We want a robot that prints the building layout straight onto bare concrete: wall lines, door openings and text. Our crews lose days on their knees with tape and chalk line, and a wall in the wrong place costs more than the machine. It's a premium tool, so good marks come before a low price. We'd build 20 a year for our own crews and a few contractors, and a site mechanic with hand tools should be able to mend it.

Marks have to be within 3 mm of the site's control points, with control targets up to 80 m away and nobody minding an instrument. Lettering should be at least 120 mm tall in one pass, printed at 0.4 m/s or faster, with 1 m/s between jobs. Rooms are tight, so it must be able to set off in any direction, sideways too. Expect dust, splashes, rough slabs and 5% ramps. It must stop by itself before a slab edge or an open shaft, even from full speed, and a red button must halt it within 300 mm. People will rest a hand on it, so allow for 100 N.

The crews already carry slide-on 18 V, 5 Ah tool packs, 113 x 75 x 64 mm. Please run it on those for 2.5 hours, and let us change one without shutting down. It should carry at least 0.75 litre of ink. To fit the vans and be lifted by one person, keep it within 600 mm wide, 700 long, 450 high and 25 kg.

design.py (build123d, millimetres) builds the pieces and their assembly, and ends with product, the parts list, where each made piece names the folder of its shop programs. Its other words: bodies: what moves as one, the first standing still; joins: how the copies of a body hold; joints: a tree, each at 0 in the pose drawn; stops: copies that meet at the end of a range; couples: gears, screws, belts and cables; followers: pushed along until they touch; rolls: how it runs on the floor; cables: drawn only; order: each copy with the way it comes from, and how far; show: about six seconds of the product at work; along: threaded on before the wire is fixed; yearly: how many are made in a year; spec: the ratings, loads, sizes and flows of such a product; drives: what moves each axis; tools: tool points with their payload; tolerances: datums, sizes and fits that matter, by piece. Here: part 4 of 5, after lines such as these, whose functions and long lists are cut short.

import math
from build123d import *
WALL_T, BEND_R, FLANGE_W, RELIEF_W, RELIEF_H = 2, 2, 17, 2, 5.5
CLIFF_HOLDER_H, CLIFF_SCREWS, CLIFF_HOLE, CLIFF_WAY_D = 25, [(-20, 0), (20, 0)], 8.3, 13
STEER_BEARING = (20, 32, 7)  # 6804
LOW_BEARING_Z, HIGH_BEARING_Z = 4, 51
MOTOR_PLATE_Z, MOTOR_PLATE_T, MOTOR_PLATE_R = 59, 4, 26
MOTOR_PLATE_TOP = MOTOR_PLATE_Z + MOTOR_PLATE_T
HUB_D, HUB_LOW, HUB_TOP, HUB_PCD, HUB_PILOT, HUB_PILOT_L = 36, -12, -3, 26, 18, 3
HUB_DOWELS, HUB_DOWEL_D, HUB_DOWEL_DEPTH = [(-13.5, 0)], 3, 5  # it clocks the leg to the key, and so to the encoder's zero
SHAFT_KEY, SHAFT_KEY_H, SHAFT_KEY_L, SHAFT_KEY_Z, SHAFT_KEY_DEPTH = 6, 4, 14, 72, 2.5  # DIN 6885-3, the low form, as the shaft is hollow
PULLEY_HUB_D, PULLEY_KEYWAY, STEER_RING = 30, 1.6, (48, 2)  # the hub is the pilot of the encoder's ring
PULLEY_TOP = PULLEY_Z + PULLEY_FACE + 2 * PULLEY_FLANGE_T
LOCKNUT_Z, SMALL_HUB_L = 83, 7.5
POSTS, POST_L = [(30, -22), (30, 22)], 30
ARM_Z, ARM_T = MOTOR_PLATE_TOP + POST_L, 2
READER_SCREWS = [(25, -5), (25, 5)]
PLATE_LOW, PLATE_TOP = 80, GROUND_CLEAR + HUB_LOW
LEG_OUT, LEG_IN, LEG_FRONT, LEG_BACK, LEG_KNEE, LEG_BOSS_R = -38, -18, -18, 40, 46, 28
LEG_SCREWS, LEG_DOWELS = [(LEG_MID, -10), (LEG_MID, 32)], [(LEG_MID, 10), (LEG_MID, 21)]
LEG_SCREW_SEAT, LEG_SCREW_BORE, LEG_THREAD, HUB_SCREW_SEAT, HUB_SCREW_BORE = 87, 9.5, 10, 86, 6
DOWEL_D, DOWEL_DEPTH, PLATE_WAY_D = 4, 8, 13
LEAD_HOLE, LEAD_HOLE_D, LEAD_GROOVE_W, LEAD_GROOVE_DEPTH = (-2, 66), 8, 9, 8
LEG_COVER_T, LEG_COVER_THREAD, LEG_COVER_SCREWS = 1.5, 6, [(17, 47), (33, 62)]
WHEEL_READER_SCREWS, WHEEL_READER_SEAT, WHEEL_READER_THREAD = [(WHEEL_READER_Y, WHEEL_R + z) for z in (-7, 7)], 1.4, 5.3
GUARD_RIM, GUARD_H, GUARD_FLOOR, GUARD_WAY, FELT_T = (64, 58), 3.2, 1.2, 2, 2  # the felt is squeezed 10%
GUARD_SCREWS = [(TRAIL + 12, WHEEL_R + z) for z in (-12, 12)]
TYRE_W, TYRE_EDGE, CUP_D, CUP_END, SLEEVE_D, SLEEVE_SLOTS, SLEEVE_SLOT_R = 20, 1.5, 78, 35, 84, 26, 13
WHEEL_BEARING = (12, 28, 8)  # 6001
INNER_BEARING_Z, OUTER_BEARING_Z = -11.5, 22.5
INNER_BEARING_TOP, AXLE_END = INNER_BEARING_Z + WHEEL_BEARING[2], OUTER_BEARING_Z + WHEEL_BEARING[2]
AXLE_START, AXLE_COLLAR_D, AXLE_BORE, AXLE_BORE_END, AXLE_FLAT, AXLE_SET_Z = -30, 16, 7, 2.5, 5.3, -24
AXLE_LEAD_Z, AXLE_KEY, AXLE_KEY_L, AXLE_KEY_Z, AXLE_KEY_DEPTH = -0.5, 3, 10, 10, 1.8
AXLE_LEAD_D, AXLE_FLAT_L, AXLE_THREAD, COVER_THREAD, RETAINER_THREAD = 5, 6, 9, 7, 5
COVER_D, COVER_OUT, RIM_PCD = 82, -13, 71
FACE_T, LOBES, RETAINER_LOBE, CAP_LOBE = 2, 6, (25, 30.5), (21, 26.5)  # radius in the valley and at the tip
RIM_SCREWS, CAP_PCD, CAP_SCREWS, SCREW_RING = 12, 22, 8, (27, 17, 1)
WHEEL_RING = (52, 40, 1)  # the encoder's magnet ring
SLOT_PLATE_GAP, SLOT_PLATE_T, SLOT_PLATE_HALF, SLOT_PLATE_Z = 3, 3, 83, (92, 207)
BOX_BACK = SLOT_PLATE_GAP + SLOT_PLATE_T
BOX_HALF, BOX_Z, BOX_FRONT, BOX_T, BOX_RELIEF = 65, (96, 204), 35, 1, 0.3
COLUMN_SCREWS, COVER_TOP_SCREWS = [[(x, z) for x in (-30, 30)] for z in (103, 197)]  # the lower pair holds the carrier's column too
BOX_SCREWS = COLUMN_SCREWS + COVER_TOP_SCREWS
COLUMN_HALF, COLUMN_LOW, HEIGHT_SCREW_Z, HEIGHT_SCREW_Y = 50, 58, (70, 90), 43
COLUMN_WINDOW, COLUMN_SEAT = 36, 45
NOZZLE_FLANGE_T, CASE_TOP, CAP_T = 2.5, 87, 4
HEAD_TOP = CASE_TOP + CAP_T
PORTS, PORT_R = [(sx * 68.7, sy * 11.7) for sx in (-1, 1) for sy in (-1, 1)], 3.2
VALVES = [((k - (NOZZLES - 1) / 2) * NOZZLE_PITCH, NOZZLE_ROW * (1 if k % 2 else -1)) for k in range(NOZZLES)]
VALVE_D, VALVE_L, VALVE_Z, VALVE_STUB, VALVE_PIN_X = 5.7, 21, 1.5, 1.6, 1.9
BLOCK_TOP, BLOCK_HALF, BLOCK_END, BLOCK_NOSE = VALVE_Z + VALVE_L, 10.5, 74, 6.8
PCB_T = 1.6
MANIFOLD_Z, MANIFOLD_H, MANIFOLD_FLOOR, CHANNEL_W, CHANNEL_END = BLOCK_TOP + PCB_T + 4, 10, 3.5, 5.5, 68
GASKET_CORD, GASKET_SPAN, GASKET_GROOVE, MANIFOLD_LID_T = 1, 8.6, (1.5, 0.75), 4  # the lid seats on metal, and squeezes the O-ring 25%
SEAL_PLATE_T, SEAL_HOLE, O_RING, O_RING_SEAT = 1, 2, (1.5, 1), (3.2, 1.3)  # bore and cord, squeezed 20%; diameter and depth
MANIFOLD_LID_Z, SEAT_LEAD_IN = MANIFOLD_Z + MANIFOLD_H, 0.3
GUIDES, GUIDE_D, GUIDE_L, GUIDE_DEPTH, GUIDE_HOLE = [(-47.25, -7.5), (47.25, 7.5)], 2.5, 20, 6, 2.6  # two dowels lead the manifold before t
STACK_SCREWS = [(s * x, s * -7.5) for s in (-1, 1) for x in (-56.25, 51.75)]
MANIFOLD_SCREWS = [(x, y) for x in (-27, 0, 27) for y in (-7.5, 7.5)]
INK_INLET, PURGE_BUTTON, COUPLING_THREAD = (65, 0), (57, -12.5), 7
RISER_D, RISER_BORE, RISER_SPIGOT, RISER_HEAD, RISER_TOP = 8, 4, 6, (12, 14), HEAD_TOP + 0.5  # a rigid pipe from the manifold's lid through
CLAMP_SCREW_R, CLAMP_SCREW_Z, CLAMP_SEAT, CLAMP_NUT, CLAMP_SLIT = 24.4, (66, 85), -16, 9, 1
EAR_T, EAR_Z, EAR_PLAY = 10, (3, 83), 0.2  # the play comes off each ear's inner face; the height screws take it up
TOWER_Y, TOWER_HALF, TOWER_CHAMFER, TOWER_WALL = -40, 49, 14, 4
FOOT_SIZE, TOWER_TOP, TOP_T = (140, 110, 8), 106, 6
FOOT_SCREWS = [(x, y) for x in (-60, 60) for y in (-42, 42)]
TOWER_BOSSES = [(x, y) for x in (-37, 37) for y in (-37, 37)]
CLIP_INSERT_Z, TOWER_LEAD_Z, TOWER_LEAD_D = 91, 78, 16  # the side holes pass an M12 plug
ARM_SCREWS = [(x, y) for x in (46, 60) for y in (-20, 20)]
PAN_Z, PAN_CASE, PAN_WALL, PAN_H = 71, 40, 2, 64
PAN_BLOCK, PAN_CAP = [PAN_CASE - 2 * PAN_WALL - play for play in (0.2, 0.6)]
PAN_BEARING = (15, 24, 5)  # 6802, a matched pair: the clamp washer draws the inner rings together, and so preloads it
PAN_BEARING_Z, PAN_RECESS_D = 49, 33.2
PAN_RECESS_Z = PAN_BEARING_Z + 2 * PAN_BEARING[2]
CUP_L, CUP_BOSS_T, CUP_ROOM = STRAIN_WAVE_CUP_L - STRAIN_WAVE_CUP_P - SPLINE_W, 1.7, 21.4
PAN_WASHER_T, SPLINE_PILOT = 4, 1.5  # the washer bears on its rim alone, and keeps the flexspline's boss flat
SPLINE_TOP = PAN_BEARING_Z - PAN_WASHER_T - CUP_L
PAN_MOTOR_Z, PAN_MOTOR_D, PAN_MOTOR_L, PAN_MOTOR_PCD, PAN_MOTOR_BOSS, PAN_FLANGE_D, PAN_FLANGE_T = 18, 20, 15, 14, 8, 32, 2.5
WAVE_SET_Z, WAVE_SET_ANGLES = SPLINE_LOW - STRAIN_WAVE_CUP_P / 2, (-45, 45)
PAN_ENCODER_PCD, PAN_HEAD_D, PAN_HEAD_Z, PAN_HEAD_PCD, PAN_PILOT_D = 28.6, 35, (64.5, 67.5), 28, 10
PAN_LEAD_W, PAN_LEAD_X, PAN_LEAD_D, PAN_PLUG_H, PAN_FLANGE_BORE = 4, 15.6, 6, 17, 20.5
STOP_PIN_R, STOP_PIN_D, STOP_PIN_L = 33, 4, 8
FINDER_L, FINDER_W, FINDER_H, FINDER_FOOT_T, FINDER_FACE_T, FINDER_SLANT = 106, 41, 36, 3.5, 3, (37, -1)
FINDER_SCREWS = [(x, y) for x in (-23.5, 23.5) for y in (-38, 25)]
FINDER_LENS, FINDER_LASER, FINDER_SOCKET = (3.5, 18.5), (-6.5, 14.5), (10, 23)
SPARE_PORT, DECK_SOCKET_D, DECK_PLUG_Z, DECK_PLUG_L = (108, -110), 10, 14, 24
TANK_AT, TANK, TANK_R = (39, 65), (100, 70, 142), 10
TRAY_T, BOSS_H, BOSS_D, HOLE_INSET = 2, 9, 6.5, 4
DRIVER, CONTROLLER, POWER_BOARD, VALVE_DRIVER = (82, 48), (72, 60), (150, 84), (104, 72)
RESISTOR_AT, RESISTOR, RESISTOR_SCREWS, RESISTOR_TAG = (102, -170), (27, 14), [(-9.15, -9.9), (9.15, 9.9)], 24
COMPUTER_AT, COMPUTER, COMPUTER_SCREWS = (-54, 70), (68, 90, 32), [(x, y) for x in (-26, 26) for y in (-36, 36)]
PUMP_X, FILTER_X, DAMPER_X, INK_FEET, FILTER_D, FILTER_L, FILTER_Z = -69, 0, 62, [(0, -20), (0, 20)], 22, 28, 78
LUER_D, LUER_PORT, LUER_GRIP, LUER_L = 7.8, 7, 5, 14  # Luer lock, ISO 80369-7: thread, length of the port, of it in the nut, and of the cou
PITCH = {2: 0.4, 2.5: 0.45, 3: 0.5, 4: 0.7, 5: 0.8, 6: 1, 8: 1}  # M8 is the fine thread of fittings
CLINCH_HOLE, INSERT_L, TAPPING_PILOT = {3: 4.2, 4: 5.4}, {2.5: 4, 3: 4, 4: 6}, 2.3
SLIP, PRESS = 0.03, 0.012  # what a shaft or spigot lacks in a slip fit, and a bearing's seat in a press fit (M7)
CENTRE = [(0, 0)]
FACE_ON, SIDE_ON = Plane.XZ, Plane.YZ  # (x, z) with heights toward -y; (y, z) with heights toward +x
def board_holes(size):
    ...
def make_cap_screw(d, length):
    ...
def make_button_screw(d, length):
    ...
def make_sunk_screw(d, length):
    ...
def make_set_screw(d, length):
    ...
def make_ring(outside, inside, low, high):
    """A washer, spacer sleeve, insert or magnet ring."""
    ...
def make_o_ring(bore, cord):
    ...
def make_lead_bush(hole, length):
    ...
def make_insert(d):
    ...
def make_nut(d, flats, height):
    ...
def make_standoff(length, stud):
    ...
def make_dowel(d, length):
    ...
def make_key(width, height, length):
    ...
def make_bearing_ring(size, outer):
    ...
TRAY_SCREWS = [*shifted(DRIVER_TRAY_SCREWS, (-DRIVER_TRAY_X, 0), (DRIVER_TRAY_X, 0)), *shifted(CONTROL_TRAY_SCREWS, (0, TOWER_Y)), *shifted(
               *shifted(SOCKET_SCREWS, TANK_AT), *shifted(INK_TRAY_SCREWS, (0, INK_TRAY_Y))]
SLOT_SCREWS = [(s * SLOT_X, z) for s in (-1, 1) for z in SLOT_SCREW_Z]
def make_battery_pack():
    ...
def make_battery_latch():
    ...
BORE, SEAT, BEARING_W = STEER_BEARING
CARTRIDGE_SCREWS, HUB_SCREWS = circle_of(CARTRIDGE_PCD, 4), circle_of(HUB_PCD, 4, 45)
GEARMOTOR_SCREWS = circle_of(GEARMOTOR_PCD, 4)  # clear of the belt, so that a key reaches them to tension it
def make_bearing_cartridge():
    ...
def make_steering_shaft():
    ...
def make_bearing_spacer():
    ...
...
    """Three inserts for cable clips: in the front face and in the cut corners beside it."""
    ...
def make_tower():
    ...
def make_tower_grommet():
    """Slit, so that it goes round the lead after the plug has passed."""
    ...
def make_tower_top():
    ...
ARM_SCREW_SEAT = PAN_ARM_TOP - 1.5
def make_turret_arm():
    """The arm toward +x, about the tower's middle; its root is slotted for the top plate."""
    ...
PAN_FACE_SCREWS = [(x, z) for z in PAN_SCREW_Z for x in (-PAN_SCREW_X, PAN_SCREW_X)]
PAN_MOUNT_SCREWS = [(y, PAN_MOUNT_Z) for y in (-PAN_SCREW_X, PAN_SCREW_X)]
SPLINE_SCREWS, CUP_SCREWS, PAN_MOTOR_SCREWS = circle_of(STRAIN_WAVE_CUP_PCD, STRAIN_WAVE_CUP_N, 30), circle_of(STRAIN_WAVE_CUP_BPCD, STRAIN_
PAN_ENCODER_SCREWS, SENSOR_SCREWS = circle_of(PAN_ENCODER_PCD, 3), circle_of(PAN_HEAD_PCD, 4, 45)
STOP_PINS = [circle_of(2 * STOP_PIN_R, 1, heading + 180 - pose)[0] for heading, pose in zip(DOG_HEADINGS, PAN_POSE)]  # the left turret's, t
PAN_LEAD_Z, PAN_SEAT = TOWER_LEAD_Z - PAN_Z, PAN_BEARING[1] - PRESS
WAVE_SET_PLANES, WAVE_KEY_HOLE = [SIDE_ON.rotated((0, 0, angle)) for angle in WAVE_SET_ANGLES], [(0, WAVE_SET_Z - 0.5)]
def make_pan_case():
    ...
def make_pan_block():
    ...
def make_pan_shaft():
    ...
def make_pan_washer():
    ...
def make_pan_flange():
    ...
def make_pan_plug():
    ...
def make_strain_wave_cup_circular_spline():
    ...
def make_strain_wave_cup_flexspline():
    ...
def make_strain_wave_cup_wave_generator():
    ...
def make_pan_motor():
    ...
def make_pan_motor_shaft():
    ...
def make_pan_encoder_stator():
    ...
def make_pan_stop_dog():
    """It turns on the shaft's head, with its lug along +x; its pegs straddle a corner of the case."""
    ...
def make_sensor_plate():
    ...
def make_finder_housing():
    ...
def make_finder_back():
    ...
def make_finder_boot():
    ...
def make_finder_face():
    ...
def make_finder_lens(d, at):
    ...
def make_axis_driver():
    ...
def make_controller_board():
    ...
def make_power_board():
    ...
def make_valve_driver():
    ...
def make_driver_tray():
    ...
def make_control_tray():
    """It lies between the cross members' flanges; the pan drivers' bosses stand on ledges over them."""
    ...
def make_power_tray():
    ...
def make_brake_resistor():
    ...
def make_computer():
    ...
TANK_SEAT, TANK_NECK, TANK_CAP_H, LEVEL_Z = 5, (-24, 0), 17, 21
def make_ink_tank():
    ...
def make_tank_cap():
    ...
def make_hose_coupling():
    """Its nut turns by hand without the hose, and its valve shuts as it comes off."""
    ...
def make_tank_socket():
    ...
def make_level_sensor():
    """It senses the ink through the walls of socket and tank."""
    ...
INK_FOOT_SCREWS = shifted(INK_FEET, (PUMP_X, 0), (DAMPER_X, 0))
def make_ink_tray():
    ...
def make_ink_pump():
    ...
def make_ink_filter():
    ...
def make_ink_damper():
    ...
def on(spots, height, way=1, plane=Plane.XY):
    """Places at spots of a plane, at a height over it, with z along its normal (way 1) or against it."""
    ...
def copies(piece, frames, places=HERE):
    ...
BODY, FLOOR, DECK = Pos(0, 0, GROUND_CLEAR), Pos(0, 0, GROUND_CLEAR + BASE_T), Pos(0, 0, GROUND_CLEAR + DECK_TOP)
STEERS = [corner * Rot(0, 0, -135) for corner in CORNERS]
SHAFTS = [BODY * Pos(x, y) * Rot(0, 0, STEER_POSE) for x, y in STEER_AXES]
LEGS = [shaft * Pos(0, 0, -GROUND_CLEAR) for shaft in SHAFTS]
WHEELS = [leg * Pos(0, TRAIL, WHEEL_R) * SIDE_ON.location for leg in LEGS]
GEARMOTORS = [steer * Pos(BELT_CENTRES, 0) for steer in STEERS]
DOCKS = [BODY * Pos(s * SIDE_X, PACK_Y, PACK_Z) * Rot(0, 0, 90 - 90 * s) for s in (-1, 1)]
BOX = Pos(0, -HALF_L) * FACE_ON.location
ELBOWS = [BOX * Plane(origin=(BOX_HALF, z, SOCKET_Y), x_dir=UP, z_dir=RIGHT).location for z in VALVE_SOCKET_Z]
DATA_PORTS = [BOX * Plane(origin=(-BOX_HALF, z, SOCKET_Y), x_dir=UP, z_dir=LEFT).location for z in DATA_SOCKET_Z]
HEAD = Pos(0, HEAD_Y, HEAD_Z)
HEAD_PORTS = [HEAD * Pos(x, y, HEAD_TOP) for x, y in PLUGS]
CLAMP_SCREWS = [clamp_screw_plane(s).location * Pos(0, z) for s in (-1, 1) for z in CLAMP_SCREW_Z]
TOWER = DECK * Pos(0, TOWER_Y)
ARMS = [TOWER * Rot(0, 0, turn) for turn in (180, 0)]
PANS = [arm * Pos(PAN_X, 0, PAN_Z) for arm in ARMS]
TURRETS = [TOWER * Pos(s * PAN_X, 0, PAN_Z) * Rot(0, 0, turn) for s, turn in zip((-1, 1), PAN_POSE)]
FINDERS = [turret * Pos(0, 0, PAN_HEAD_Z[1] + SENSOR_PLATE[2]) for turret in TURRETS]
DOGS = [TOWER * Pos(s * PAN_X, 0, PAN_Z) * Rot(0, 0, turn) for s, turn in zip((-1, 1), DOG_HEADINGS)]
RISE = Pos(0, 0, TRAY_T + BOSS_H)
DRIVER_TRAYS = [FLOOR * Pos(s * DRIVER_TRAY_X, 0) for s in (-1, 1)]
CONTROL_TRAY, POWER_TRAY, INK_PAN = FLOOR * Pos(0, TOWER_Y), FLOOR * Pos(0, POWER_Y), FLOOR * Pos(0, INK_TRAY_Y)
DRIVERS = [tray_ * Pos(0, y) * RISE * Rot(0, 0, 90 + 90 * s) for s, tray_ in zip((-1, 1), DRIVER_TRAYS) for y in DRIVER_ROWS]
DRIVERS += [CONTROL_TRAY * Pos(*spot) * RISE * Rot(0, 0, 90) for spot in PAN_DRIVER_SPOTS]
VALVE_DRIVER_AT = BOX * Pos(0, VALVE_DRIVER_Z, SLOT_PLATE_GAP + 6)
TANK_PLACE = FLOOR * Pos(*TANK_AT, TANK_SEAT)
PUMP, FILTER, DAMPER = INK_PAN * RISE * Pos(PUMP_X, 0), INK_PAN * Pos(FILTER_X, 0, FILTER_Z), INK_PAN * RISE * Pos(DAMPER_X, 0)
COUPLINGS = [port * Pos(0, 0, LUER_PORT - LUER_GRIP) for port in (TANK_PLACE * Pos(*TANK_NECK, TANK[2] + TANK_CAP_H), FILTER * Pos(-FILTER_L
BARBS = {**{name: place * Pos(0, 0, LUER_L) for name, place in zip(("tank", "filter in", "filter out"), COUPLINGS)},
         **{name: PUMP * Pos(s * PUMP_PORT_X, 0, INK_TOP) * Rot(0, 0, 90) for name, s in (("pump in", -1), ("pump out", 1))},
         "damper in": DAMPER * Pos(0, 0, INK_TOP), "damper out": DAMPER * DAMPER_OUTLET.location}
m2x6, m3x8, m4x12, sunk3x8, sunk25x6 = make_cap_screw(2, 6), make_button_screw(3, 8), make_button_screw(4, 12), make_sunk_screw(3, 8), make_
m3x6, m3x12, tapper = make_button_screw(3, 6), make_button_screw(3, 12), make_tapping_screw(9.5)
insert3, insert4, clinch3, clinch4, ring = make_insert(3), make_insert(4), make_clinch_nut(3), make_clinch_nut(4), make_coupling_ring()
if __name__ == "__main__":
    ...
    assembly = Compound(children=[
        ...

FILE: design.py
        *copies(make_battery_pack(), DOCKS),  # Battery pack
        *copies(make_battery_latch(), DOCKS),  # Battery latch
        *copies(make_bearing_cartridge(), STEERS),  # Bearing cartridge
        *copies(m3x12, STEERS, on(CARTRIDGE_SCREWS, 0, -1)),  # Cartridge screw, thread lock
        *copies(make_bearing_ring(STEER_BEARING, True), STEERS, [Pos(0, 0, LOW_BEARING_Z), Pos(0, 0, HIGH_BEARING_Z)]),  # Steering bearing outer ring
        *copies(make_bearing_ring(STEER_BEARING, False), STEERS, [Pos(0, 0, LOW_BEARING_Z), Pos(0, 0, HIGH_BEARING_Z)]),  # Steering bearing inner ring
        *copies(make_bearing_spacer(), SHAFTS),  # Bearing spacer
        *copies(make_outer_spacer(), STEERS),  # Outer bearing spacer
        *copies(make_circlip(), STEERS),  # Circlip
        *copies(make_steering_shaft(), SHAFTS),  # Steering shaft
        *copies(make_v_ring(), SHAFTS),  # V-ring seal
        *copies(make_pulley_spacer(), SHAFTS),  # Pulley spacer
        *copies(make_key(SHAFT_KEY, SHAFT_KEY_H, SHAFT_KEY_L), SHAFTS, on([(0, SHAFT_KEY_Z)], BORE / 2 - SHAFT_KEY_DEPTH, 1, SIDE_ON)),  # Steering key
        *copies(make_steering_pulley(), SHAFTS),  # Steering pulley
        *copies(make_nut(BORE, 26, 5), SHAFTS, [Pos(0, 0, LOCKNUT_Z)]),  # Steering locknut
        *copies(make_ring(STEER_RING[0], PULLEY_HUB_D, PULLEY_TOP, PULLEY_TOP + STEER_RING[1]), SHAFTS),  # Steering encoder ring
        *copies(make_steering_reader(), STEERS),  # Steering encoder reader
        *copies(make_button_screw(2.5, 6), STEERS, on(READER_SCREWS, ARM_Z + ARM_T)),  # Steering reader screw
        *copies(make_motor_plate(), STEERS, [Pos(0, 0, MOTOR_PLATE_Z)]),  # Motor plate
        *copies(make_sunk_screw(3, 10), STEERS, on(CARTRIDGE_SCREWS, MOTOR_PLATE_TOP)),  # Motor plate screw
        *copies(make_gearmotor_case(), GEARMOTORS, [Pos(0, 0, MOTOR_PLATE_Z)]),  # Steering gearmotor
        *copies(make_gearmotor_shaft(), GEARMOTORS, [Pos(0, 0, MOTOR_PLATE_Z)]),  # Steering gearmotor shaft
        *copies(make_button_screw(3, 10), GEARMOTORS, on(GEARMOTOR_SCREWS, MOTOR_PLATE_TOP)),  # Gearmotor screw, thread lock
        *copies(make_motor_pulley(), GEARMOTORS),  # Motor pulley
        *copies(make_set_screw(3, 5), GEARMOTORS, on([(0, PULLEY_TOP + SMALL_HUB_L / 2)], 8, 1, SIDE_ON)),  # Pulley set screw, thread lock
        *copies(make_timing_belt(), STEERS),  # Steering belt
        *copies(make_standoff(POST_L, 6), STEERS, on(POSTS, MOTOR_PLATE_TOP)),  # Slip ring standoff
        *copies(make_slip_ring_arm(), STEERS, [Pos(0, 0, ARM_Z)]),  # Slip ring arm
        *copies(m3x8, STEERS, on(POSTS, ARM_Z + ARM_T)),  # Slip ring arm screw
        *copies(make_slip_ring_rotor(), SHAFTS),  # Slip ring rotor
        *copies(make_slip_ring_stator(), STEERS),  # Slip ring stator
        *copies(make_steering_plate(), LEGS),  # Steering plate
        *copies(make_dowel(HUB_DOWEL_D, 2 * HUB_DOWEL_DEPTH), LEGS, on(HUB_DOWELS, PLATE_TOP - HUB_DOWEL_DEPTH)),  # Steering plate dowel
        *copies(make_cap_screw(3, 12), LEGS, on(HUB_SCREWS, HUB_SCREW_SEAT, -1)),  # Steering plate screw, thread lock
        *copies(make_leg(), LEGS),  # Wheel leg
        *copies(make_cap_screw(5, 16), LEGS, on(LEG_SCREWS, LEG_SCREW_SEAT)),  # Leg screw, thread lock
        *copies(make_dowel(DOWEL_D, 16), LEGS, on(LEG_DOWELS, PLATE_LOW - DOWEL_DEPTH)),  # Leg dowel
        *copies(make_leg_cover(), LEGS, on(CENTRE, LEG_OUT - LEG_COVER_T, 1, SIDE_ON)),  # Leg cover
        *copies(m3x6, LEGS, on(LEG_COVER_SCREWS, LEG_OUT - LEG_COVER_T, -1, SIDE_ON)),  # Leg cover screw
        *copies(make_lead_bush(PLATE_WAY_D, PLATE_TOP - PLATE_LOW - HUB_PILOT_L - 0.5), LEGS, on(CENTRE, PLATE_LOW, -1)),  # Plate lead bush
        *copies(make_lead_bush(LEAD_HOLE_D, 6), LEGS, on([LEAD_HOLE], LEG_IN, 1, SIDE_ON)),  # Leg lead bush
        *copies(make_wheel_plug(), LEGS),  # Wheel plug
        *copies(make_wheel_reader(), LEGS),  # Wheel encoder reader
        *copies(m2x6, LEGS, on(WHEEL_READER_SCREWS, LEG_IN + WHEEL_READER_SEAT, 1, SIDE_ON)),  # Wheel reader screw
        *copies(make_encoder_guard(), LEGS),  # Encoder guard
        *copies(m2x6, LEGS, on(GUARD_SCREWS, LEG_IN + GUARD_FLOOR, 1, SIDE_ON)),  # Encoder guard screw
        *copies(make_ring(*GUARD_RIM, LEG_IN + GUARD_H, LEG_IN + GUARD_H + FELT_T), WHEELS),  # Encoder felt ring
        *copies(make_axle(), WHEELS),  # Axle
        *copies(make_set_screw(5, 12), WHEELS, [*on([(0, AXLE_SET_Z)], AXLE_FLAT + 12, 1, SIDE_ON), *on([(0, AXLE_SET_Z)], AXLE_FLAT + 12, 1, FACE_ON)]),  # Axle set screw, thread lock
        *copies(make_key(AXLE_KEY, AXLE_KEY, AXLE_KEY_L), WHEELS, on([(0, AXLE_KEY_Z)], AXLE_D / 2 - AXLE_KEY_DEPTH, 1, SIDE_ON)),  # Stator key
        *copies(make_ring(AXLE_LEAD_D - SLIP, AXLE_LEAD_D - 0.5, AXLE_BORE / 2 - 0.5, AXLE_D / 2 + 3), WHEELS, on([(0, AXLE_LEAD_Z)], 0, 1, SIDE_ON)),  # Axle lead sleeve
        *copies(make_stator_core(), WHEELS),  # Hub motor stator
        *copies(make_stator_winding(), WHEELS),  # Hub motor winding
        *copies(make_magnet_ring(), WHEELS),  # Hub motor magnet rotor
        *copies(make_bearing_ring(WHEEL_BEARING, True), WHEELS, [Pos(0, 0, INNER_BEARING_Z), Pos(0, 0, OUTER_BEARING_Z)]),  # Wheel bearing outer ring
        *copies(make_bearing_ring(WHEEL_BEARING, False), WHEELS, [Pos(0, 0, INNER_BEARING_Z), Pos(0, 0, OUTER_BEARING_Z)]),  # Wheel bearing inner ring
        *copies(make_wave_washer(), WHEELS, [Pos(0, 0, WAVE_WASHER_Z)]),  # Wheel wave washer
        *copies(make_ring(15, 5.3, AXLE_END, AXLE_END + 1.2), WHEELS),  # Axle washer
        *copies(make_button_screw(5, 8), WHEELS, on(CENTRE, AXLE_END + 1.2)),  # Axle screw, thread lock
        *copies(make_rotor_cup(), WHEELS),  # Rotor cup
        *copies(make_wheel_cover(), WHEELS),  # Wheel cover
        *copies(sunk3x8, WHEELS, on(COVER_SCREWS, COVER_OUT, -1)),  # Wheel cover screw, thread lock
        *copies(make_ring(*WHEEL_RING[:2], COVER_BOSS, COVER_OUT), WHEELS),  # Wheel encoder ring
        *copies(make_tyre(), WHEELS),  # Tyre
        *copies(make_motor_sleeve(), WHEELS),  # Motor sleeve
        *copies(make_sleeve_retainer(), WHEELS, [Pos(0, 0, CUP_END)]),  # Sleeve retainer
        *copies(sunk25x6, WHEELS, on(RETAINER_SCREWS, CUP_END + FACE_T)),  # Retainer screw, thread lock
        *copies(make_hub_cap(), WHEELS, [Pos(0, 0, CUP_END)]),  # Hub cap
        *copies(make_screw_ring(), WHEELS, [Pos(0, 0, CUP_END + FACE_T)]),  # Hub cap ring
        *copies(m2x6, WHEELS, on(HUB_CAP_SCREWS, CUP_END + FACE_T + SCREW_RING[2])),  # Hub cap screw, thread lock
        BOX * make_slotted_plate(),  # Slotted plate-1
        *copies(make_ring(8, 4.3, 0, SLOT_PLATE_GAP), [BOX], on(SLOT_SCREWS, 0)),  # Slotted plate spacer
        *copies(m4x12, [BOX], on(SLOT_SCREWS, BOX_BACK)),  # Slotted plate screw
        *copies(clinch4, [BOX], on(SLOT_SCREWS, -WALL_T, -1)),  # Slotted plate nut
        *copies(make_ring(CLINCH_HOLE[3], 3, 0, 6), [BOX], on(VALVE_DRIVER_SCREWS, SLOT_PLATE_GAP)),  # Valve driver standoff
        VALVE_DRIVER_AT * make_valve_driver(),  # Valve driver board-1
        *copies(m3x6, [VALVE_DRIVER_AT], on(board_holes(VALVE_DRIVER), PCB_T)),  # Valve driver screw
        *copies(make_standoff(BOX_FRONT - BOX_T - BOX_BACK, 4), [BOX], on(BOX_SCREWS, BOX_BACK)),  # Box standoff
        BOX * make_driver_box(),  # Driver box-1
        *copies(m3x6, [BOX], on(COVER_TOP_SCREWS, BOX_FRONT)),  # Box screw
        *copies(make_box_socket(), ELBOWS),  # Box socket
        *copies(make_nut(16, 19, 2.5), ELBOWS, [Pos(0, 0, -BOX_T - 2.5) * Rot(0, 0, 30)]),  # Box socket nut
        *copies(make_elbow_plug(), ELBOWS),  # Angled plug
        *copies(ring, ELBOWS, [Pos(0, 0, 14)]),  # Angled plug ring
        *copies(make_data_socket(), DATA_PORTS),  # Data socket
        *copies(make_nut(12, 15, 2.5), DATA_PORTS, [Pos(0, 0, -BOX_T - 2.5)]),  # Data socket nut
        DATA_PORTS[0] * make_data_plug(),  # Data plug-1
        DATA_PORTS[1] * make_socket_cap(),  # Service socket cap-1
        BOX * make_head_carrier(),  # Head carrier-1
        *copies(make_cap_screw(4, 35), [BOX], on(CARRIER_SCREWS, BOX_BACK + 30)),  # Carrier screw, thread lock
        *copies(make_button_screw(3, 16), [BOX], on(COLUMN_SCREWS, COLUMN_SEAT)),  # Column screw, thread lock
        *copies(clinch4, [BOX], on(CARRIER_SCREWS, SLOT_PLATE_GAP, -1)),  # Carrier nut
        *copies(insert4, [BOX], [p for s in (-1, 1) for p in on(HEIGHT_SCREWS, s * COLUMN_HALF, s, SIDE_ON)]),  # Carrier insert
        *copies(make_ring(9, 4.3, 0, 0.8), [BOX], [p for s in (-1, 1) for p in on(HEIGHT_SCREWS, s * (COLUMN_HALF + EAR_T), s, SIDE_ON)]),  # Height screw washer
        *copies(make_cap_screw(4, 16), [BOX], [p for s in (-1, 1) for p in on(HEIGHT_SCREWS, s * (COLUMN_HALF + EAR_T + 0.8), s, SIDE_ON)]),  # Height screw
        HEAD * make_head_clamp(),  # Head clamp-1
        HEAD * make_clamp_bar(),  # Clamp bar-1
        *copies(make_cap_screw(3, 30), [HEAD * place for place in CLAMP_SCREWS], on(CENTRE, CLAMP_SEAT, -1)),  # Clamp screw, thread lock
        *copies(make_nut(3, 5.5, 2.4), [HEAD * place for place in CLAMP_SCREWS], on(CENTRE, CLAMP_NUT)),  # Clamp nut
        HEAD * make_head_case(),  # Head case-1
        HEAD * make_nozzle_block(),  # Nozzle block-1
        *copies(sunk3x8, [HEAD], on(PORTS, 0, -1)),  # Nozzle block screw
        *copies(make_dowel(GUIDE_D, GUIDE_L), [HEAD], on(GUIDES, BLOCK_TOP - GUIDE_DEPTH)),  # Manifold dowel
        *copies(make_ink_valve(), [HEAD], on(VALVES, VALVE_Z)),  # Ink valve
        HEAD * Pos(0, 0, BLOCK_TOP) * make_valve_board(),  # Valve board-1
        *copies(make_ring(5, 2.7, BLOCK_TOP + PCB_T, MANIFOLD_Z - SEAL_PLATE_T), [HEAD], on(STACK_SCREWS, 0)),  # Manifold spacer
        HEAD * Pos(0, 0, MANIFOLD_Z - SEAL_PLATE_T) * make_seal_plate(),  # Seal plate-1
        *copies(make_o_ring(*O_RING), [HEAD], on(VALVES, MANIFOLD_Z + O_RING_SEAT[1] - O_RING[1] / 2)),  # Valve O-ring
        HEAD * Pos(0, 0, MANIFOLD_Z) * make_ink_manifold(),  # Ink manifold-1
        HEAD * Pos(0, 0, MANIFOLD_LID_Z - GASKET_GROOVE[1] / 2) * make_manifold_gasket(),  # Manifold gasket-1
        HEAD * Pos(0, 0, MANIFOLD_LID_Z) * make_manifold_lid(),  # Manifold lid-1
        *copies(make_cap_screw(2.5, 10), [HEAD], on(MANIFOLD_SCREWS, MANIFOLD_LID_Z + MANIFOLD_LID_T)),  # Manifold screw, thread lock
        *copies(make_cap_screw(2.5, 25), [HEAD], on(STACK_SCREWS, MANIFOLD_LID_Z + MANIFOLD_LID_T)),  # Valve stack screw, thread lock
        HEAD * Pos(*INK_INLET) * make_ink_riser(),  # Ink riser-1
        HEAD * Pos(0, 0, CASE_TOP) * make_head_cap(),  # Head cap-1
        *copies(make_button_screw(3, 10), [HEAD], on(PORTS, HEAD_TOP)),  # Head cap screw
        HEAD * Pos(0, 0, HEAD_TOP) * make_head_post(),  # Head post-1
        HEAD * on(CENTRE, CASE_TOP, -1)[0] * make_cap_screw(6, 12),  # Head post screw, thread lock-1
        *copies(make_head_socket(), HEAD_PORTS),  # Head socket
        *copies(make_sunk_screw(2.5, 8), [HEAD], on(SOCKET_SCREW_SPOTS, HEAD_TOP + 3)),  # Head socket screw
        *copies(make_head_plug(), HEAD_PORTS),  # Head plug
        *copies(ring, HEAD_PORTS, [Pos(0, 0, 8)]),  # Head plug ring
        HEAD * Pos(*INK_INLET, RISER_TOP) * make_ink_coupling(),  # Ink coupling-1
        HEAD * Pos(*PURGE_BUTTON, HEAD_TOP) * make_purge_button(),  # Purge button-1
        HEAD * Pos(*PURGE_BUTTON, CASE_TOP - 2) * make_nut(6, 8, 2),  # Purge button nut-1
        TOWER * make_tower_foot(),  # Tower foot-1
        *copies(make_button_screw(4, 16), [TOWER], on(FOOT_SCREWS, FOOT_SIZE[2])),  # Tower foot screw
        TOWER * make_tower(),  # Tower-1
        *copies(make_tower_grommet(), ARMS, on([(0, TOWER_LEAD_Z)], TOWER_HALF, 1, SIDE_ON)),  # Tower grommet
        *copies(insert4, [TOWER], [*on(TOWER_BOSSES, FOOT_SIZE[2], -1), *on(TOWER_BOSSES, TOWER_TOP), *[plane.location for plane in clip_insert_planes()]]),  # Tower insert
        *copies(make_sunk_screw(4, 16), [TOWER], on(TOWER_BOSSES, 0, -1)),  # Tower screw
        TOWER * Pos(0, 0, TOWER_TOP) * make_tower_top(),  # Tower top-1
        *copies(make_sunk_screw(4, 12), [TOWER], on(TOWER_BOSSES, TOWER_TOP + TOP_T)),  # Tower top screw
        *copies(make_turret_arm(), ARMS),  # Turret arm
        *copies(m4x12, ARMS, on(ARM_SCREWS, ARM_SCREW_SEAT)),  # Turret arm screw, thread lock
        *copies(make_pan_case(), PANS),  # Pan case
        *copies(sunk25x6, PANS, [p for s in (1, -1) for p in on(PAN_FACE_SCREWS, s * PAN_CASE / 2, s, FACE_ON)]),  # Pan case screw
        *copies(make_cap_screw(2.5, 16), PANS, on(PAN_MOUNT_SCREWS, PAN_CASE / 2 + 9, 1, SIDE_ON)),  # Pan mount screw
        *copies(make_lead_bush(PAN_LEAD_D, PAN_WALL), PANS, on([(0, PAN_LEAD_Z)], -PAN_CASE / 2, -1, SIDE_ON)),  # Pan lead bush
        *copies(make_pan_block(), PANS),  # Pan bearing block
        *copies(make_bearing_ring(PAN_BEARING, True), PANS, [Pos(0, 0, PAN_BEARING_Z + k * PAN_BEARING[2]) for k in (0, 1)]),  # Pan bearing outer ring
        *copies(make_bearing_ring(PAN_BEARING, False), PANS, [Pos(0, 0, PAN_BEARING_Z + k * PAN_BEARING[2]) for k in (0, 1)]),  # Pan bearing inner ring
        *copies(make_pan_encoder_stator(), PANS),  # Pan encoder stator
        *copies(m2x6, PANS, on(PAN_ENCODER_SCREWS, PAN_RECESS_Z + 2)),  # Pan encoder screw
        *copies(make_ring(24, 17.55, PAN_RECESS_Z + 2.5, PAN_HEAD_Z[0] - 1), TURRETS),  # Pan encoder rotor
        *copies(make_pan_shaft(), TURRETS),  # Pan shaft
        *copies(make_pan_washer(), TURRETS, [Pos(0, 0, PAN_BEARING_Z - PAN_WASHER_T)]),  # Pan clamp washer
        *copies(make_strain_wave_cup_flexspline(), TURRETS, on(CENTRE, SPLINE_TOP, -1)),  # Flexspline

        *copies(make_cap_screw(2, 8), TURRETS, on(CUP_SCREWS, SPLINE_TOP + CUP_L - CUP_BOSS_T, -1)),  # Flexspline screw, thread lock
        *copies(make_strain_wave_cup_circular_spline(), PANS, [Rot(0, 0, 30) * on(CENTRE, SPLINE_TOP, -1)[0]]),  # Circular spline
        *copies(make_strain_wave_cup_wave_generator(), PANS, [Rot(0, 0, WAVE_SET_ANGLES[0]) * on(CENTRE, SPLINE_TOP, -1)[0]]),  # Wave generator
        *copies(make_set_screw(2, 3), PANS, [on([(0, WAVE_SET_Z)], reach, 1, plane)[0] for reach, plane in zip((4.2, 4.5), WAVE_SET_PLANES)]),  # Wave generator set screw, thread lock
        *copies(make_pan_flange(), PANS),  # Pan motor flange
        *copies(make_cap_screw(2, 16), PANS, on(SPLINE_SCREWS, PAN_MOTOR_Z, -1)),  # Spline screw
        *copies(make_pan_motor(), PANS),  # Pan motor
        *copies(make_pan_motor_shaft(), PANS, [Rot(0, 0, WAVE_SET_ANGLES[0])]),  # Pan motor shaft
        *copies(m2x6, PANS, on(PAN_MOTOR_SCREWS, PAN_MOTOR_Z + PAN_FLANGE_T)),  # Pan motor screw
        *copies(make_pan_plug(), PANS),  # Pan end cap
        *copies(make_insert(2.5), PANS, [p for s in (1, -1) for p in on(PAN_FACE_SCREWS[:2], s * PAN_CAP / 2, s, FACE_ON)]),  # Pan end cap insert
        *copies(make_sensor_plate(), TURRETS, [Pos(0, 0, PAN_HEAD_Z[1])]),  # Sensor plate
        *copies(make_pan_stop_dog(), DOGS),  # Pan stop dog
        *copies(make_dowel(STOP_PIN_D, STOP_PIN_L), [turret * Pos(*at, PAN_H) for turret, at in zip(TURRETS, STOP_PINS)]),  # Pan stop pin
        *copies(sunk3x8, FINDERS, on(SENSOR_SCREWS, 0)),  # Sensor plate screw
        *copies(make_finder_housing(), FINDERS),  # Rangefinder housing
        *copies(make_finder_back(), FINDERS),  # Rangefinder rear cover
        *copies(make_finder_boot(), FINDERS),  # Rangefinder lead boot
        *copies(make_finder_face(), FINDERS),  # Rangefinder face
        *copies(make_finder_lens(14, FINDER_LENS), FINDERS),  # Rangefinder lens
        *copies(make_finder_lens(5, FINDER_LASER), FINDERS),  # Rangefinder laser window
        *copies(make_cap_screw(3, 8), FINDERS, on(FINDER_SCREWS, FINDER_FOOT_T)),  # Rangefinder screw
        *copies(make_driver_tray(), DRIVER_TRAYS),  # Driver tray
        CONTROL_TRAY * make_control_tray(),  # Control tray-1
        POWER_TRAY * make_power_tray(),  # Power tray-1
        *copies(m3x8, [FLOOR], on(TRAY_SCREWS, TRAY_T)),  # Tray screw
        *copies(make_axis_driver(), DRIVERS),  # Axis driver board
        *copies(tapper, DRIVERS, on(board_holes(DRIVER)[::2], PCB_T)),  # Driver board screw
        CONTROL_TRAY * RISE * make_controller_board(),  # Controller board-1
        *copies(tapper, [CONTROL_TRAY * RISE], on(board_holes(CONTROLLER), PCB_T)),  # Controller screw
        POWER_TRAY * RISE * make_power_board(),  # Power board-1
        *copies(tapper, [POWER_TRAY * RISE], on(board_holes(POWER_BOARD), PCB_T)),  # Power board screw
        FLOOR * Pos(*RESISTOR_AT) * make_brake_resistor(),  # Brake resistor-1
        *copies(m3x8, [FLOOR * Pos(*RESISTOR_AT)], on(RESISTOR_SCREWS, TRAY_T)),  # Brake resistor screw
        FLOOR * Pos(*COMPUTER_AT) * make_computer(),  # Computer-1
        *copies(m3x12, [BODY * Pos(*COMPUTER_AT)], on(COMPUTER_SCREWS, 0, -1)),  # Computer screw
        FLOOR * Pos(*TANK_AT) * make_tank_socket(),  # Tank socket-1
        FLOOR * Pos(*TANK_AT) * make_level_sensor(),  # Ink level sensor-1
        TANK_PLACE * make_ink_tank(),  # Ink tank-1
        TANK_PLACE * Pos(*TANK_NECK, TANK[2]) * make_tank_cap(),  # Tank cap-1
        INK_PAN * make_ink_tray(),  # Ink tray-1
        PUMP * make_ink_pump(),  # Ink pump-1
        FILTER * make_ink_filter(),  # Ink filter-1
        DAMPER * make_ink_damper(),  # Ink damper-1
        *copies(make_hose_coupling(), COUPLINGS),  # Hose coupling
        *copies(make_hose_clamp(), BARBS.values()),  # Hose clamp
        *copies(tapper, [INK_PAN * RISE], on(INK_FOOT_SCREWS, 2)),  # Ink foot screw
    ])


# ================================================================ pieces
def made(name, material, finish, **more):
    return {name: {"folder": name.lower().replace(" ", "_"), "material": material, "finish": finish, **more}}


def stock(size, finish, *names):
    return {name: {"bought": size, "finish": finish} for name in names}


def unit(name, sold_as, material, finish, grams, *threads, **more):
    return {name: {"bought": sold_as, "material": material, "finish": finish, "grams": grams, **({"threads": [t for some in threads for t in some]} if threads else {}), **more}}


def thread(male, d, low, high, spots=CENTRE, pitch=None, plane=Plane.XY):
    point = lambda x, y, z: [round(v, 3) for v in plane.from_local_coords((x, y, z))]
    return [{"male": male, "d": d, "pitch": pitch or PITCH[d], "from": point(x, y, low), "to": point(x, y, high)} for x, y in spots]


AL, AL_SHEET, STAINLESS = "aluminium 6061-T6", "aluminium 5052-H32", "stainless steel 304"
BLACK_AL, NYLON, BLACK_STEEL, STEEL = "#202224 anodised aluminium", "black plastic", "blackened steel", "stainless steel"
HUB_MOTOR = "frameless outer-rotor brushless hub motor kit 64 x 12, 18 V, 4 ohm, 0.5 N m rated, 1.5 N m peak at 3 A, Hall sensors"
GEARMOTOR = "brushless planetary gear motor 42 mm, 18 V, 25 W, 26 to 1, 1 N m, 110 rpm, with encoder"
PAN_MOTOR = "flat brushless motor 20 mm, 18 V, 5 W, 0.0075 N m, Hall sensors"
REDUCER = "strain wave reducer, cup component set 8, 100 to 1, 2.4 N m"
FINDER = "laser rangefinder, 100 m, 1 mm, 250 Hz, IP65, 18 V 3 W, serial"
PACK = "slide-on power tool battery pack DeWalt DCB205, lithium-ion, 18 V (20 V max) 5 Ah, 113 x 75 x 64"
CONTACTS = "blade contact block for slide-on tool packs, two poles, 20 A"
STOP = "emergency stop button 16 mm, 22 mm head, twist release, 2 NC"
START = "latching push switch 12 mm, 24 V 2 A"
FAN_UNIT = "axial fan 40 x 40 x 10, 5 V 0.6 W, 11 m3/h"
SLIP_RING = "capsule slip ring 12.4 mm, 18 circuits of 2 A"
STEER_ENCODER, WHEEL_ENCODER = "magnetic ring encoder 48, absolute 17 bit", "magnetic ring encoder 52, 4096 counts"
PAN_PAIR = "ball bearing 6802-2Z, 15 x 24 x 5, of a pair matched back to back with 20 N preload, together 9.95 to 10 wide"
PAN_ENCODER = "inductive ring encoder 33, absolute 18 bit"
INK_TANK = "ink tank 0.9 litre with vented cap, dip tube and Luer lock port"
pieces = {
    **made("Base plate", AL, BLACK_AL), **made("Carrying ledge", AL, BLACK_AL), **made("Deck", AL_SHEET, BLACK_AL), **made("Corner lid", AL_SHEET, BLACK_AL), **made("Gland plate", AL_SHEET, "aluminium"),
    **made("Front wall", AL_SHEET, BLACK_AL), **made("Rear wall", AL_SHEET, BLACK_AL), **made("Left wall", AL_SHEET, BLACK_AL), **made("Right wall", AL_SHEET, BLACK_AL),
    **made("Cross member", AL_SHEET, "aluminium"), **made("Corner housing", "PA12", NYLON), **made("Mirrored corner housing", "PA12", NYLON), **made("Battery dock", "PA12", NYLON),
    **made("Bearing cartridge", AL, "aluminium"), **made("Steering shaft", "aluminium 7075-T6", BLACK_AL), **made("Bearing spacer", AL, "aluminium"), **made("Outer bearing spacer", AL, "aluminium"),
    **made("Motor plate", AL, "aluminium"), **made("Slip ring arm", AL_SHEET, "aluminium"), **made("Steering plate", AL, BLACK_AL), **made("Wheel leg", AL, BLACK_AL), **made("Leg cover", AL_SHEET, BLACK_AL),
    **made("Axle", "stainless steel 303", STEEL), **made("Rotor cup", AL, "#e8761e anodised aluminium"), **made("Wheel cover", AL, "aluminium"), **made("Tyre", "rubber NBR", "#9a9c96 rubber"),
    **made("Motor sleeve", "PA12", NYLON), **made("Sleeve retainer", AL_SHEET, BLACK_AL), **made("Hub cap", AL_SHEET, BLACK_AL), **made("Hub cap ring", AL_SHEET, "#e8761e anodised aluminium"),
    **made("Slotted plate", STAINLESS, STEEL), **made("Driver box", STAINLESS, STEEL), **made("Head carrier", "PA12", NYLON), **made("Head clamp", "PA12", NYLON), **made("Clamp bar", "PA12", NYLON),
    **made("Head case", "aluminium 6063-T6", "#d4d7d9 anodised aluminium"), **made("Nozzle block", AL, BLACK_AL), **made("Ink manifold", "stainless steel 303", STEEL), **made("Seal plate", STAINLESS, STEEL),
    **made("Ink riser", STAINLESS, STEEL), **made("Manifold lid", STAINLESS, STEEL), **made("Head cap", AL, BLACK_AL), **made("Head post", "stainless steel 303", STEEL),
    **made("Tower foot", AL, BLACK_AL), **made("Tower", "PA12", NYLON), **made("Tower top", AL, BLACK_AL), **made("Turret arm", "PA12", NYLON),
    **made("Pan case", "aluminium 6063-T6", BLACK_AL), **made("Pan bearing block", AL, BLACK_AL), **made("Pan shaft", "stainless steel 303", STEEL), **made("Pan clamp washer", STAINLESS, STEEL),
    **made("Pan motor flange", AL, "aluminium"), **made("Pan end cap", "PA12", NYLON), **made("Sensor plate", AL, BLACK_AL),
    **made("Driver tray", "PA12", "grey plastic"), **made("Control tray", "PA12", "grey plastic"), **made("Power tray", "PA12", "grey plastic"), **made("Tank socket", "PA12", "grey plastic"), **made("Ink tray", "PA12", "grey plastic"),
    **{k: v for name in ("Axis driver board", "Controller board", "Power board", "Valve driver board", "Valve board") for k, v in made(name, "FR4", "green plastic").items()},
    **made("Cliff sensor holder", "PA12", NYLON), **made("Vent hood", "PA12", NYLON), **made("Encoder guard", "PA12", NYLON), **made("Pan stop dog", "PA12", NYLON), **made("Pulley spacer", AL, "aluminium"),
    **made("Filter hatch", AL_SHEET, BLACK_AL), **made("Tank collar", "rubber EPDM", "black rubber"), **made("Seam strip", "rubber EPDM", "black rubber"),
    **stock("ISO7380 M3x8", BLACK_STEEL, "End wall screw", "Side wall screw", "Slip ring arm screw", "Tray screw", "Vent hood screw", "Cliff holder screw", "Brake resistor screw"), **stock("ISO7380 M3x8", STEEL, "Deck screw"),
    **stock("ISO7380 M3x6", STEEL, "Gland plate screw", "Filter hatch screw", "Leg cover screw", "Valve driver screw", "Box screw"), **stock("ISO7380 M3x10", STEEL, "Gearmotor screw, thread lock", "Head cap screw"),
    **stock("ISO7380 M3x12", BLACK_STEEL, "Cartridge screw, thread lock", "Computer screw"), **stock("ISO7380 M3x16", BLACK_STEEL, "Column screw, thread lock"), **stock("ISO7380 M2.5x6", STEEL, "Steering reader screw"), **stock("ISO7380 M5x8", STEEL, "Axle screw, thread lock"),
    **stock("ISO7380 M4x12", STEEL, "Cross member screw", "Slotted plate screw", "Turret arm screw, thread lock"), **stock("ISO7380 M4x16", BLACK_STEEL, "Tower foot screw"),
    **stock("ISO10642 M3x8", BLACK_STEEL, "Lid screw", "Wheel cover screw, thread lock", "Nozzle block screw", "Sensor plate screw"), **stock("ISO10642 M3x10", BLACK_STEEL, "Motor plate screw", "Dock screw"),
    **stock("ISO10642 M2.5x6", BLACK_STEEL, "Retainer screw, thread lock", "Pan case screw"), **stock("ISO10642 M2.5x8", BLACK_STEEL, "Head socket screw"),
    **stock("ISO10642 M4x16", BLACK_STEEL, "Tower screw"), **stock("ISO10642 M4x12", BLACK_STEEL, "Tower top screw", "Carrying ledge screw, thread lock"),
    **stock("ISO4762 M2x6", STEEL, "Wheel reader screw", "Encoder guard screw", "Hub cap screw, thread lock", "Pan encoder screw", "Pan motor screw"), **stock("ISO4762 M2x8", STEEL, "Flexspline screw, thread lock"), **stock("ISO4762 M2x16", BLACK_STEEL, "Spline screw"),
    **stock("ISO4762 M2.5x10", STEEL, "Manifold screw, thread lock"), **stock("ISO4762 M2.5x16", BLACK_STEEL, "Pan mount screw"), **stock("ISO4762 M2.5x25", STEEL, "Valve stack screw, thread lock"),
    **stock("ISO4762 M3x8", STEEL, "Rangefinder screw"), **stock("ISO4762 M3x12", BLACK_STEEL, "Steering plate screw, thread lock"), **stock("ISO4762 M3x30", STEEL, "Clamp screw, thread lock"),
    **stock("ISO4762 M4x16", STEEL, "Height screw"), **stock("ISO4762 M4x35", BLACK_STEEL, "Carrier screw, thread lock"), **stock("ISO4762 M5x16", BLACK_STEEL, "Leg screw, thread lock"), **stock("ISO4762 M6x12", STEEL, "Head post screw, thread lock"),
    **stock("ISO4026 M2x3", BLACK_STEEL, "Wave generator set screw, thread lock"), **stock("ISO4026 M3x5", BLACK_STEEL, "Pulley set screw, thread lock"), **stock("ISO4026 M5x12", BLACK_STEEL, "Axle set screw, thread lock"),
    **stock("TAPPING 2.9x13", STEEL, "Fan screw"), **stock("TAPPING 2.9x9.5", STEEL, "Driver board screw", "Controller screw", "Power board screw", "Ink foot screw"),
    **stock("INSERT M3x4", "brass", "End wall insert", "Side wall insert", "Lid insert"), **stock("INSERT M4x6", "brass", "Carrier insert", "Tower insert"), **stock("INSERT M2.5x4", "brass", "Pan end cap insert"),
    **stock("CLINCH M3", STEEL, "End wall nut", "Side wall nut", "Dock nut", "Vent hood nut"), **stock("CLINCH M4", STEEL, "Cross member nut", "Slotted plate nut"),
    "Carrier nut": {"bought": "CLINCH M4", "material": "hardened stainless steel A286", "finish": STEEL},  # this and the standoff are the grades for stainless sheet
    "Valve driver standoff": {"bought": "STANDOFF M3x6", "material": "hardened stainless steel 416", "finish": STEEL},
    "Valve O-ring": {"bought": "ORING 1.5x1", "material": "rubber EPDM", "finish": "black rubber"},
    **stock("ISO4032 M3", STEEL, "Clamp nut"), **stock("ISO7089 M4", STEEL, "Height screw washer"), **stock("ISO2338 4x16", "steel", "Leg dowel"),
    **stock("ISO2338 3x10", "steel", "Steering plate dowel"), **stock("ISO2338 2.5x20", STEEL, "Manifold dowel"), **stock("ISO2338 4x8", STEEL, "Pan stop pin"),
    **stock("BEARING 6804", "steel", "Steering bearing outer ring", "Steering bearing inner ring"), **stock("BEARING 6001", "steel", "Wheel bearing outer ring", "Wheel bearing inner ring"),
    **unit("Pan bearing outer ring", PAN_PAIR, "bearing steel", "steel", 4.5), **unit("Pan bearing inner ring", PAN_PAIR, "bearing steel", "steel", 2.5),
    **unit("Cable gland", "cable gland M12 x 1.5, cable 3 to 7 mm, nickel-plated brass", "brass", "nickel", 11, thread(True, 12, -7, 0, pitch=1.5)),
    **unit("Gland nut", "hex lock nut M12x1.5, 15 across flats, 2.8 high", "brass", "nickel", 2, thread(False, 12, 0, 2.8, pitch=1.5)),
    **unit("Emergency stop body", STOP, "PA6", NYLON, 12, thread(True, 16, -10, 0, pitch=1)), **unit("Emergency stop head", STOP, "PA6", "red plastic", 4),
    **unit("Power button body", START, "brass", "nickel", 8, thread(True, 12, -10, 0, pitch=1)), **unit("Power button cap", START, "PC", "green plastic", 1),
    **{k: v for name in ("Emergency stop nut", "Box socket nut") for k, v in unit(name, "hex lock nut M16x1, 19 across flats, 2.5 high", "brass", "nickel", 2.4, thread(False, 16, 0, 2.5, pitch=1)).items()},
    **{k: v for name in ("Power button nut", "Data socket nut", "Pan sensor socket nut") for k, v in unit(name, "hex lock nut M12x1, 15 across flats, 2.5 high", "brass", "nickel", 1.7, thread(False, 12, 0, 2.5, pitch=1)).items()},
    **unit("Antenna", "stub antenna 2.4 GHz on an SMA bulkhead", "PC", NYLON, 12, thread(True, 6.35, -10, 0, pitch=0.7)),
    **unit("Antenna nut", "SMA nut 1/4-36", "brass", "brass", 0.5, thread(False, 6.35, 0, 2, pitch=0.7)),
    **unit("Fan frame", FAN_UNIT, "PBT", NYLON, 10), **unit("Fan impeller", FAN_UNIT, "PBT", NYLON, 4),
    **unit("Fan filter", "fan filter 40 x 40 x 3, frame with a G3 fleece", "PP", NYLON, 2), **unit("Vent filter mat", "filter foam 45 ppi, 4 thick, cut to 156 x 52", "foam", "black rubber", 1),
    **unit("Cliff sensor", "time-of-flight proximity sensor M8 x 1, set to 250 mm, 5 V, 10 ms, open collector, on while it sees the floor", "stainless steel", STEEL, 10, thread(True, 8, 0, 28, pitch=1)),
    **unit("Cliff sensor nut", "hex lock nut M8x1, 12 across flats, 3 high", "brass", "nickel", 2, thread(False, 8, 0, 3, pitch=1)),
    **unit("Blanking plug", "blanking plug M12 x 1.5, nickel-plated brass", "brass", "nickel", 8, thread(True, 12, -6, 0, pitch=1.5)),
    **{k: v for name, poles in (("Pan motor", 3), ("Rangefinder", 4)) for k, v in {
        **unit(f"{name} socket", f"M8 panel socket, {poles} poles, keyed, 30 V 3 A, with leads", "brass", "nickel", 6, thread(True, DECK_SOCKET_D, -10, 0, pitch=0.75), thread(False, 8, 3, -3, pitch=1)),
        **unit(f"{name} plug", f"M8 right-angle cable plug, {poles} poles, keyed, 30 V 3 A", "PA6", "#8d959c plastic", 6, thread(True, 8, -3, 3, pitch=1))}.items()},
    **unit("Deck socket nut", "hex lock nut M10x0.75, 13 across flats, 2.5 high", "brass", "nickel", 1.3, thread(False, DECK_SOCKET_D, 0, 2.5, pitch=0.75)),
    **unit("Pan sensor socket", "M12 panel socket, 17 poles, keyed, with leads", "brass", "nickel", 10, thread(True, 12, -7, 0, pitch=1), thread(True, 12, 3, 12, pitch=1)),
    **unit("Pan sensor plug", "M12 cable plug, 17 poles, keyed", "PA6", NYLON, 12, thread(False, 12, 5, 12, pitch=1)),
    **unit("Brake resistor", "aluminium-clad wirewound resistor 3.3 ohm, 25 W", "aluminium", "#c9a23a anodised aluminium", 14),
    **unit("Purge button nut", "hex lock nut M6x0.75, 8 across flats, 2 high", "brass", "nickel", 0.5, thread(False, 6, 0, 2, pitch=0.75)),
    **unit("Dock contact block", CONTACTS, "PA6", NYLON, 2), **unit("Dock contact blade", CONTACTS, "copper", "nickel", 0.6),
    **unit("Battery pack", PACK, "ABS", NYLON, 630), **unit("Battery latch", PACK, "ABS", "yellow plastic", 4),
    **unit("Circlip", "bore circlip DIN 472 32 x 1.2, groove 33.7 x 1.3", "spring steel", BLACK_STEEL, 2.2, flexible=True),
    **unit("V-ring seal", "V-ring seal for a 22 shaft, low section, NBR", "rubber NBR", "black rubber", 1),
    **unit("Steering key", "parallel key DIN 6885-3 A 6 x 4 x 14, low form", "steel C45", "steel", 2.4), **unit("Stator key", "parallel key DIN 6885 A 3 x 3 x 10", "steel C45", "steel", 0.7),
    **unit("Steering pulley", "timing pulley HTD 3M, 48 teeth, 9 mm belt, bore 20 H7, keyway 6 to DIN 6885-3, hub 30 f7", "aluminium 6061", "aluminium", 50),
    **unit("Motor pulley", "timing pulley HTD 3M, 20 teeth, 9 mm belt, bore 8", "aluminium 6061", "aluminium", 10, thread(False, 3, 4, 8, [(0, PULLEY_TOP + SMALL_HUB_L / 2)], plane=SIDE_ON)),
    **unit("Steering belt", "timing belt HTD 3M, 3 mm pitch, 9 wide, endless, 225 long, 75 teeth", "rubber", "black rubber", 5, flexible=True),
    **unit("Steering locknut", "self-locking thin nut M20x1, 26 across flats, 5 high", "steel", "zinc steel", 11, thread(False, BORE, 0, 5, pitch=1)),
    **unit("Steering encoder ring", STEER_ENCODER, "steel", "dark grey plastic", 9),
    **unit("Steering encoder reader", STEER_ENCODER, "PA6", "blue plastic", 4, thread(False, 2.5, ARM_Z, ARM_Z - 6, READER_SCREWS)),
    **unit("Steering gearmotor", GEARMOTOR, "steel", "steel", 270, thread(False, 3, 0, -7, GEARMOTOR_SCREWS)), **unit("Steering gearmotor shaft", GEARMOTOR, "steel C45", "steel", 13),
    **unit("Slip ring standoff", "male-female hexagon standoff M3 x 30 + 6, 5.5 across flats", "brass", "nickel", 6, thread(True, 3, 0, -6), thread(False, 3, POST_L, POST_L - 8)),
    **unit("Box standoff", "male-female hexagon standoff M3 x 28 + 4, 5.5 across flats", "brass", "nickel", 6, thread(True, 3, 0, -4), thread(False, 3, 28, 20)),
    **unit("Slip ring rotor", SLIP_RING, "PC", NYLON, 6), **unit("Slip ring stator", SLIP_RING, "PC", NYLON, 3),
    **unit("Wheel encoder reader", WHEEL_ENCODER, "PA6", "blue plastic", 2), **unit("Wheel encoder ring", WHEEL_ENCODER, "steel", "dark grey plastic", 5),
    **unit("Hub motor stator", HUB_MOTOR, "electrical steel", "steel", 130), **unit("Hub motor winding", HUB_MOTOR, "copper", "copper", 60), **unit("Hub motor magnet rotor", HUB_MOTOR, "steel and NdFeB", "nickel", 60),
    **unit("Wheel wave washer", "wave spring washer for bearing 6001, 27.6 x 23 x 0.3, 2.7 high when free, 40 N", "spring steel", BLACK_STEEL, 0.4, flexible=True),
    **unit("Encoder felt ring", "felt sealing ring 64 x 58 x 2, self-adhesive", "felt", "grey felt", 0.3),
    **unit("Axle washer", "large washer ISO 7093 M5, 15 x 1.2", "stainless steel", STEEL, 1.5),
    **unit("Slotted plate spacer", "spacer sleeve M4, 8 x 3", "aluminium", "aluminium", 0.3), **unit("Manifold spacer", "spacer sleeve M2.5, 5 x 3", "brass", "nickel", 0.4),
    **unit("Box socket", "circular panel socket, 19 poles, M26 x 1 coupling, M16 x 1 rear nut", "PA6", NYLON, 18, thread(True, 16, -7, 0, pitch=1), thread(True, 26, 14, 24, pitch=1)),
    **unit("Head socket", "circular flange socket, 19 poles, M26 x 1 coupling", "PA6", NYLON, 22, thread(True, 26, 8, 18, pitch=1)),
    **{k: v for name, kind, grams in (("Angled plug", "right-angle", 55), ("Head plug", "straight", 50)) for sold in [f"circular {kind} cable plug, 19 poles, keyed, M26 x 1 coupling ring"]
       for k, v in {**unit(name, sold, "PA6", "#26272b plastic", grams), **unit(name + " ring", sold, "brass", "nickel", 28, thread(False, 26, 0, 10, pitch=1))}.items()},
    **unit("Data socket", "M12 panel socket, 8 poles, keyed", "brass", "nickel", 10, thread(True, 12, -7, 0, pitch=1), thread(True, 12, 3, 12, pitch=1)),
    **unit("Data plug", "M12 cable plug, 8 poles, keyed", "PA6", NYLON, 18, thread(False, 12, 5, 12, pitch=1)),
    **unit("Service socket cap", "M12 screw cap for a panel socket", "brass", "nickel", 5, thread(False, 12, 5, 12, pitch=1)),
    **unit("Ink valve", "miniature solenoid ink valve 5.7 x 21, ruby orifice, 1.7 bar, 18 V 0.5 W", "stainless steel", STEEL, 2.5),
    **unit("Manifold gasket", "O-ring 94 x 1, EPDM 70", "rubber EPDM", "black rubber", 0.3),
    **unit("Ink coupling", "screw-in quick coupling M8 x 1 for 6 x 4 tube, with shut-off and captive sealing ring", "stainless steel", BLACK_STEEL, 22, thread(True, 8, 0, -COUPLING_THREAD, pitch=1)),
    **unit("Purge button", "sealed push button M6 x 0.75, 24 V 0.1 A", "PA6", NYLON, 3, thread(True, 6, 0, -8, pitch=0.75)),
    **{k: v for name, hole in (("Pan", PAN_LEAD_D), ("Leg", LEAD_HOLE_D), ("Plate", PLATE_WAY_D), ("Base", CLIFF_WAY_D))
       for k, v in unit(f"{name} lead bush", f"insulating cable bush for a {hole} mm hole", "PA6", NYLON, round(0.02 * hole, 1)).items()},
    **unit("Tower grommet", "slit cable grommet for a 16 mm hole, cable 4 mm", "rubber EPDM", "black rubber", 1.3),
    **unit("Window edge strip", "edge protection strip for 2 mm sheet, cut to length", "PE", NYLON, 2, flexible=True),
    **unit("Wheel plug", "keyed in-line plug pair, 8 poles, 3 A", "PA6", "white plastic", 1.5),
    **unit("Axle lead sleeve", "insulating sleeve 5 x 4.5, 6 long", "PA6", "white plastic", 0.05),
    **unit("Pan encoder stator", PAN_ENCODER, "FR4", "green plastic", 3), **unit("Pan encoder rotor", PAN_ENCODER, "FR4", "green plastic", 1),
    **unit("Circular spline", REDUCER, "cast iron", "grey steel", 13), **unit("Flexspline", REDUCER, "alloy steel", "bright steel", 5.1, flexible=True),
    **unit("Wave generator", REDUCER, "bearing steel", "bright steel", 7.8, *[thread(False, 2, 1.5, 4.15, [(0, SPLINE_TOP - WAVE_SET_Z)], plane=plane) for plane in (FACE_ON, SIDE_ON)]),
    **unit("Pan motor", PAN_MOTOR, "steel", "steel", 20, thread(False, 2, PAN_MOTOR_Z, PAN_MOTOR_Z - 4, PAN_MOTOR_SCREWS)), **unit("Pan motor shaft", PAN_MOTOR, "steel", "steel", 1.2),
    **unit("Rangefinder housing", FINDER, "aluminium", "#d5d8d6 paint", 260), **unit("Rangefinder rear cover", FINDER, "PA6", "#3a3d45 plastic", 65), **unit("Rangefinder face", FINDER, "aluminium", "#565c68 paint", 15),
    **unit("Rangefinder lens", FINDER, "glass", "#1a5fb4 plastic", 1), **unit("Rangefinder laser window", FINDER, "glass", "#e0306a plastic", 0.1), **unit("Rangefinder lead boot", FINDER, "PA6", "#1458c8 plastic", 0.4),
    **unit("Computer", "fanless embedded computer with Wi-Fi, 9 to 24 V 12 W", "aluminium", "dark grey paint", 280, thread(False, 3, 0, 8, COMPUTER_SCREWS)),
    **unit("Ink tank", INK_TANK, "HDPE", "#b4babe plastic", 95, thread(True, 30, TANK[2] + 2, TANK[2] + 13, [TANK_NECK], 3)), **unit("Tank cap", INK_TANK, "PP", NYLON, 20, thread(False, 30, 3, 13, pitch=3), thread(True, LUER_D, TANK_CAP_H, TANK_CAP_H + LUER_PORT, pitch=2.5)),
    **unit("Hose coupling", "valved male Luer lock with swivel nut, barb for hose 6 x 4", "PP", "white plastic", 1, thread(False, LUER_D, 0, LUER_GRIP, pitch=2.5)),
    **unit("Hose clamp", "ear clamp 7 mm, 4 wide, for hose 6 x 4", "stainless steel", STEEL, 0.4),
    **unit("Ink level sensor", "capacitive stick-on level sensor 28 x 14, 5 V", "ABS", "blue plastic", 5),
    **unit("Ink pump", "brushless diaphragm ink pump 18 V 4 W, 1.5 bar, with relief valve", "PP", NYLON, 95),
    **unit("Ink filter", "capsule ink filter 5 um, 22 mm, female Luer locks", "PP", "white plastic", 10,
           *[thread(True, LUER_D, s * FILTER_L / 2, s * (FILTER_L / 2 + LUER_PORT), pitch=2.5, plane=SIDE_ON) for s in (-1, 1)]),
    **unit("Ink damper", "pulsation damper with pressure sensor 0 to 2 bar, 5 V", "PP", "white plastic", 35),
}


# ================================================================ bodies, joints and drives
def some(name, count=1, k=0):
    """The copies of a piece in the k-th unit, if each unit has count of them."""
    return [f"{name}-{k * count + i + 1}" for i in range(count)]


def among(k, counts):
    return [copy for name, count in counts.items() for copy in some(name, count, k)]


def spot(frame, x=0, y=0, z=0):
    return [round(v, 3) for v in (frame * Pos(x, y, z)).position]


def way(frame, direction):
    return [round(v, 5) for v in (frame * Pos(*direction)).position - frame.position]


MODULES, SIDES = ("front left", "front right", "rear right", "rear left"), ("left", "right")
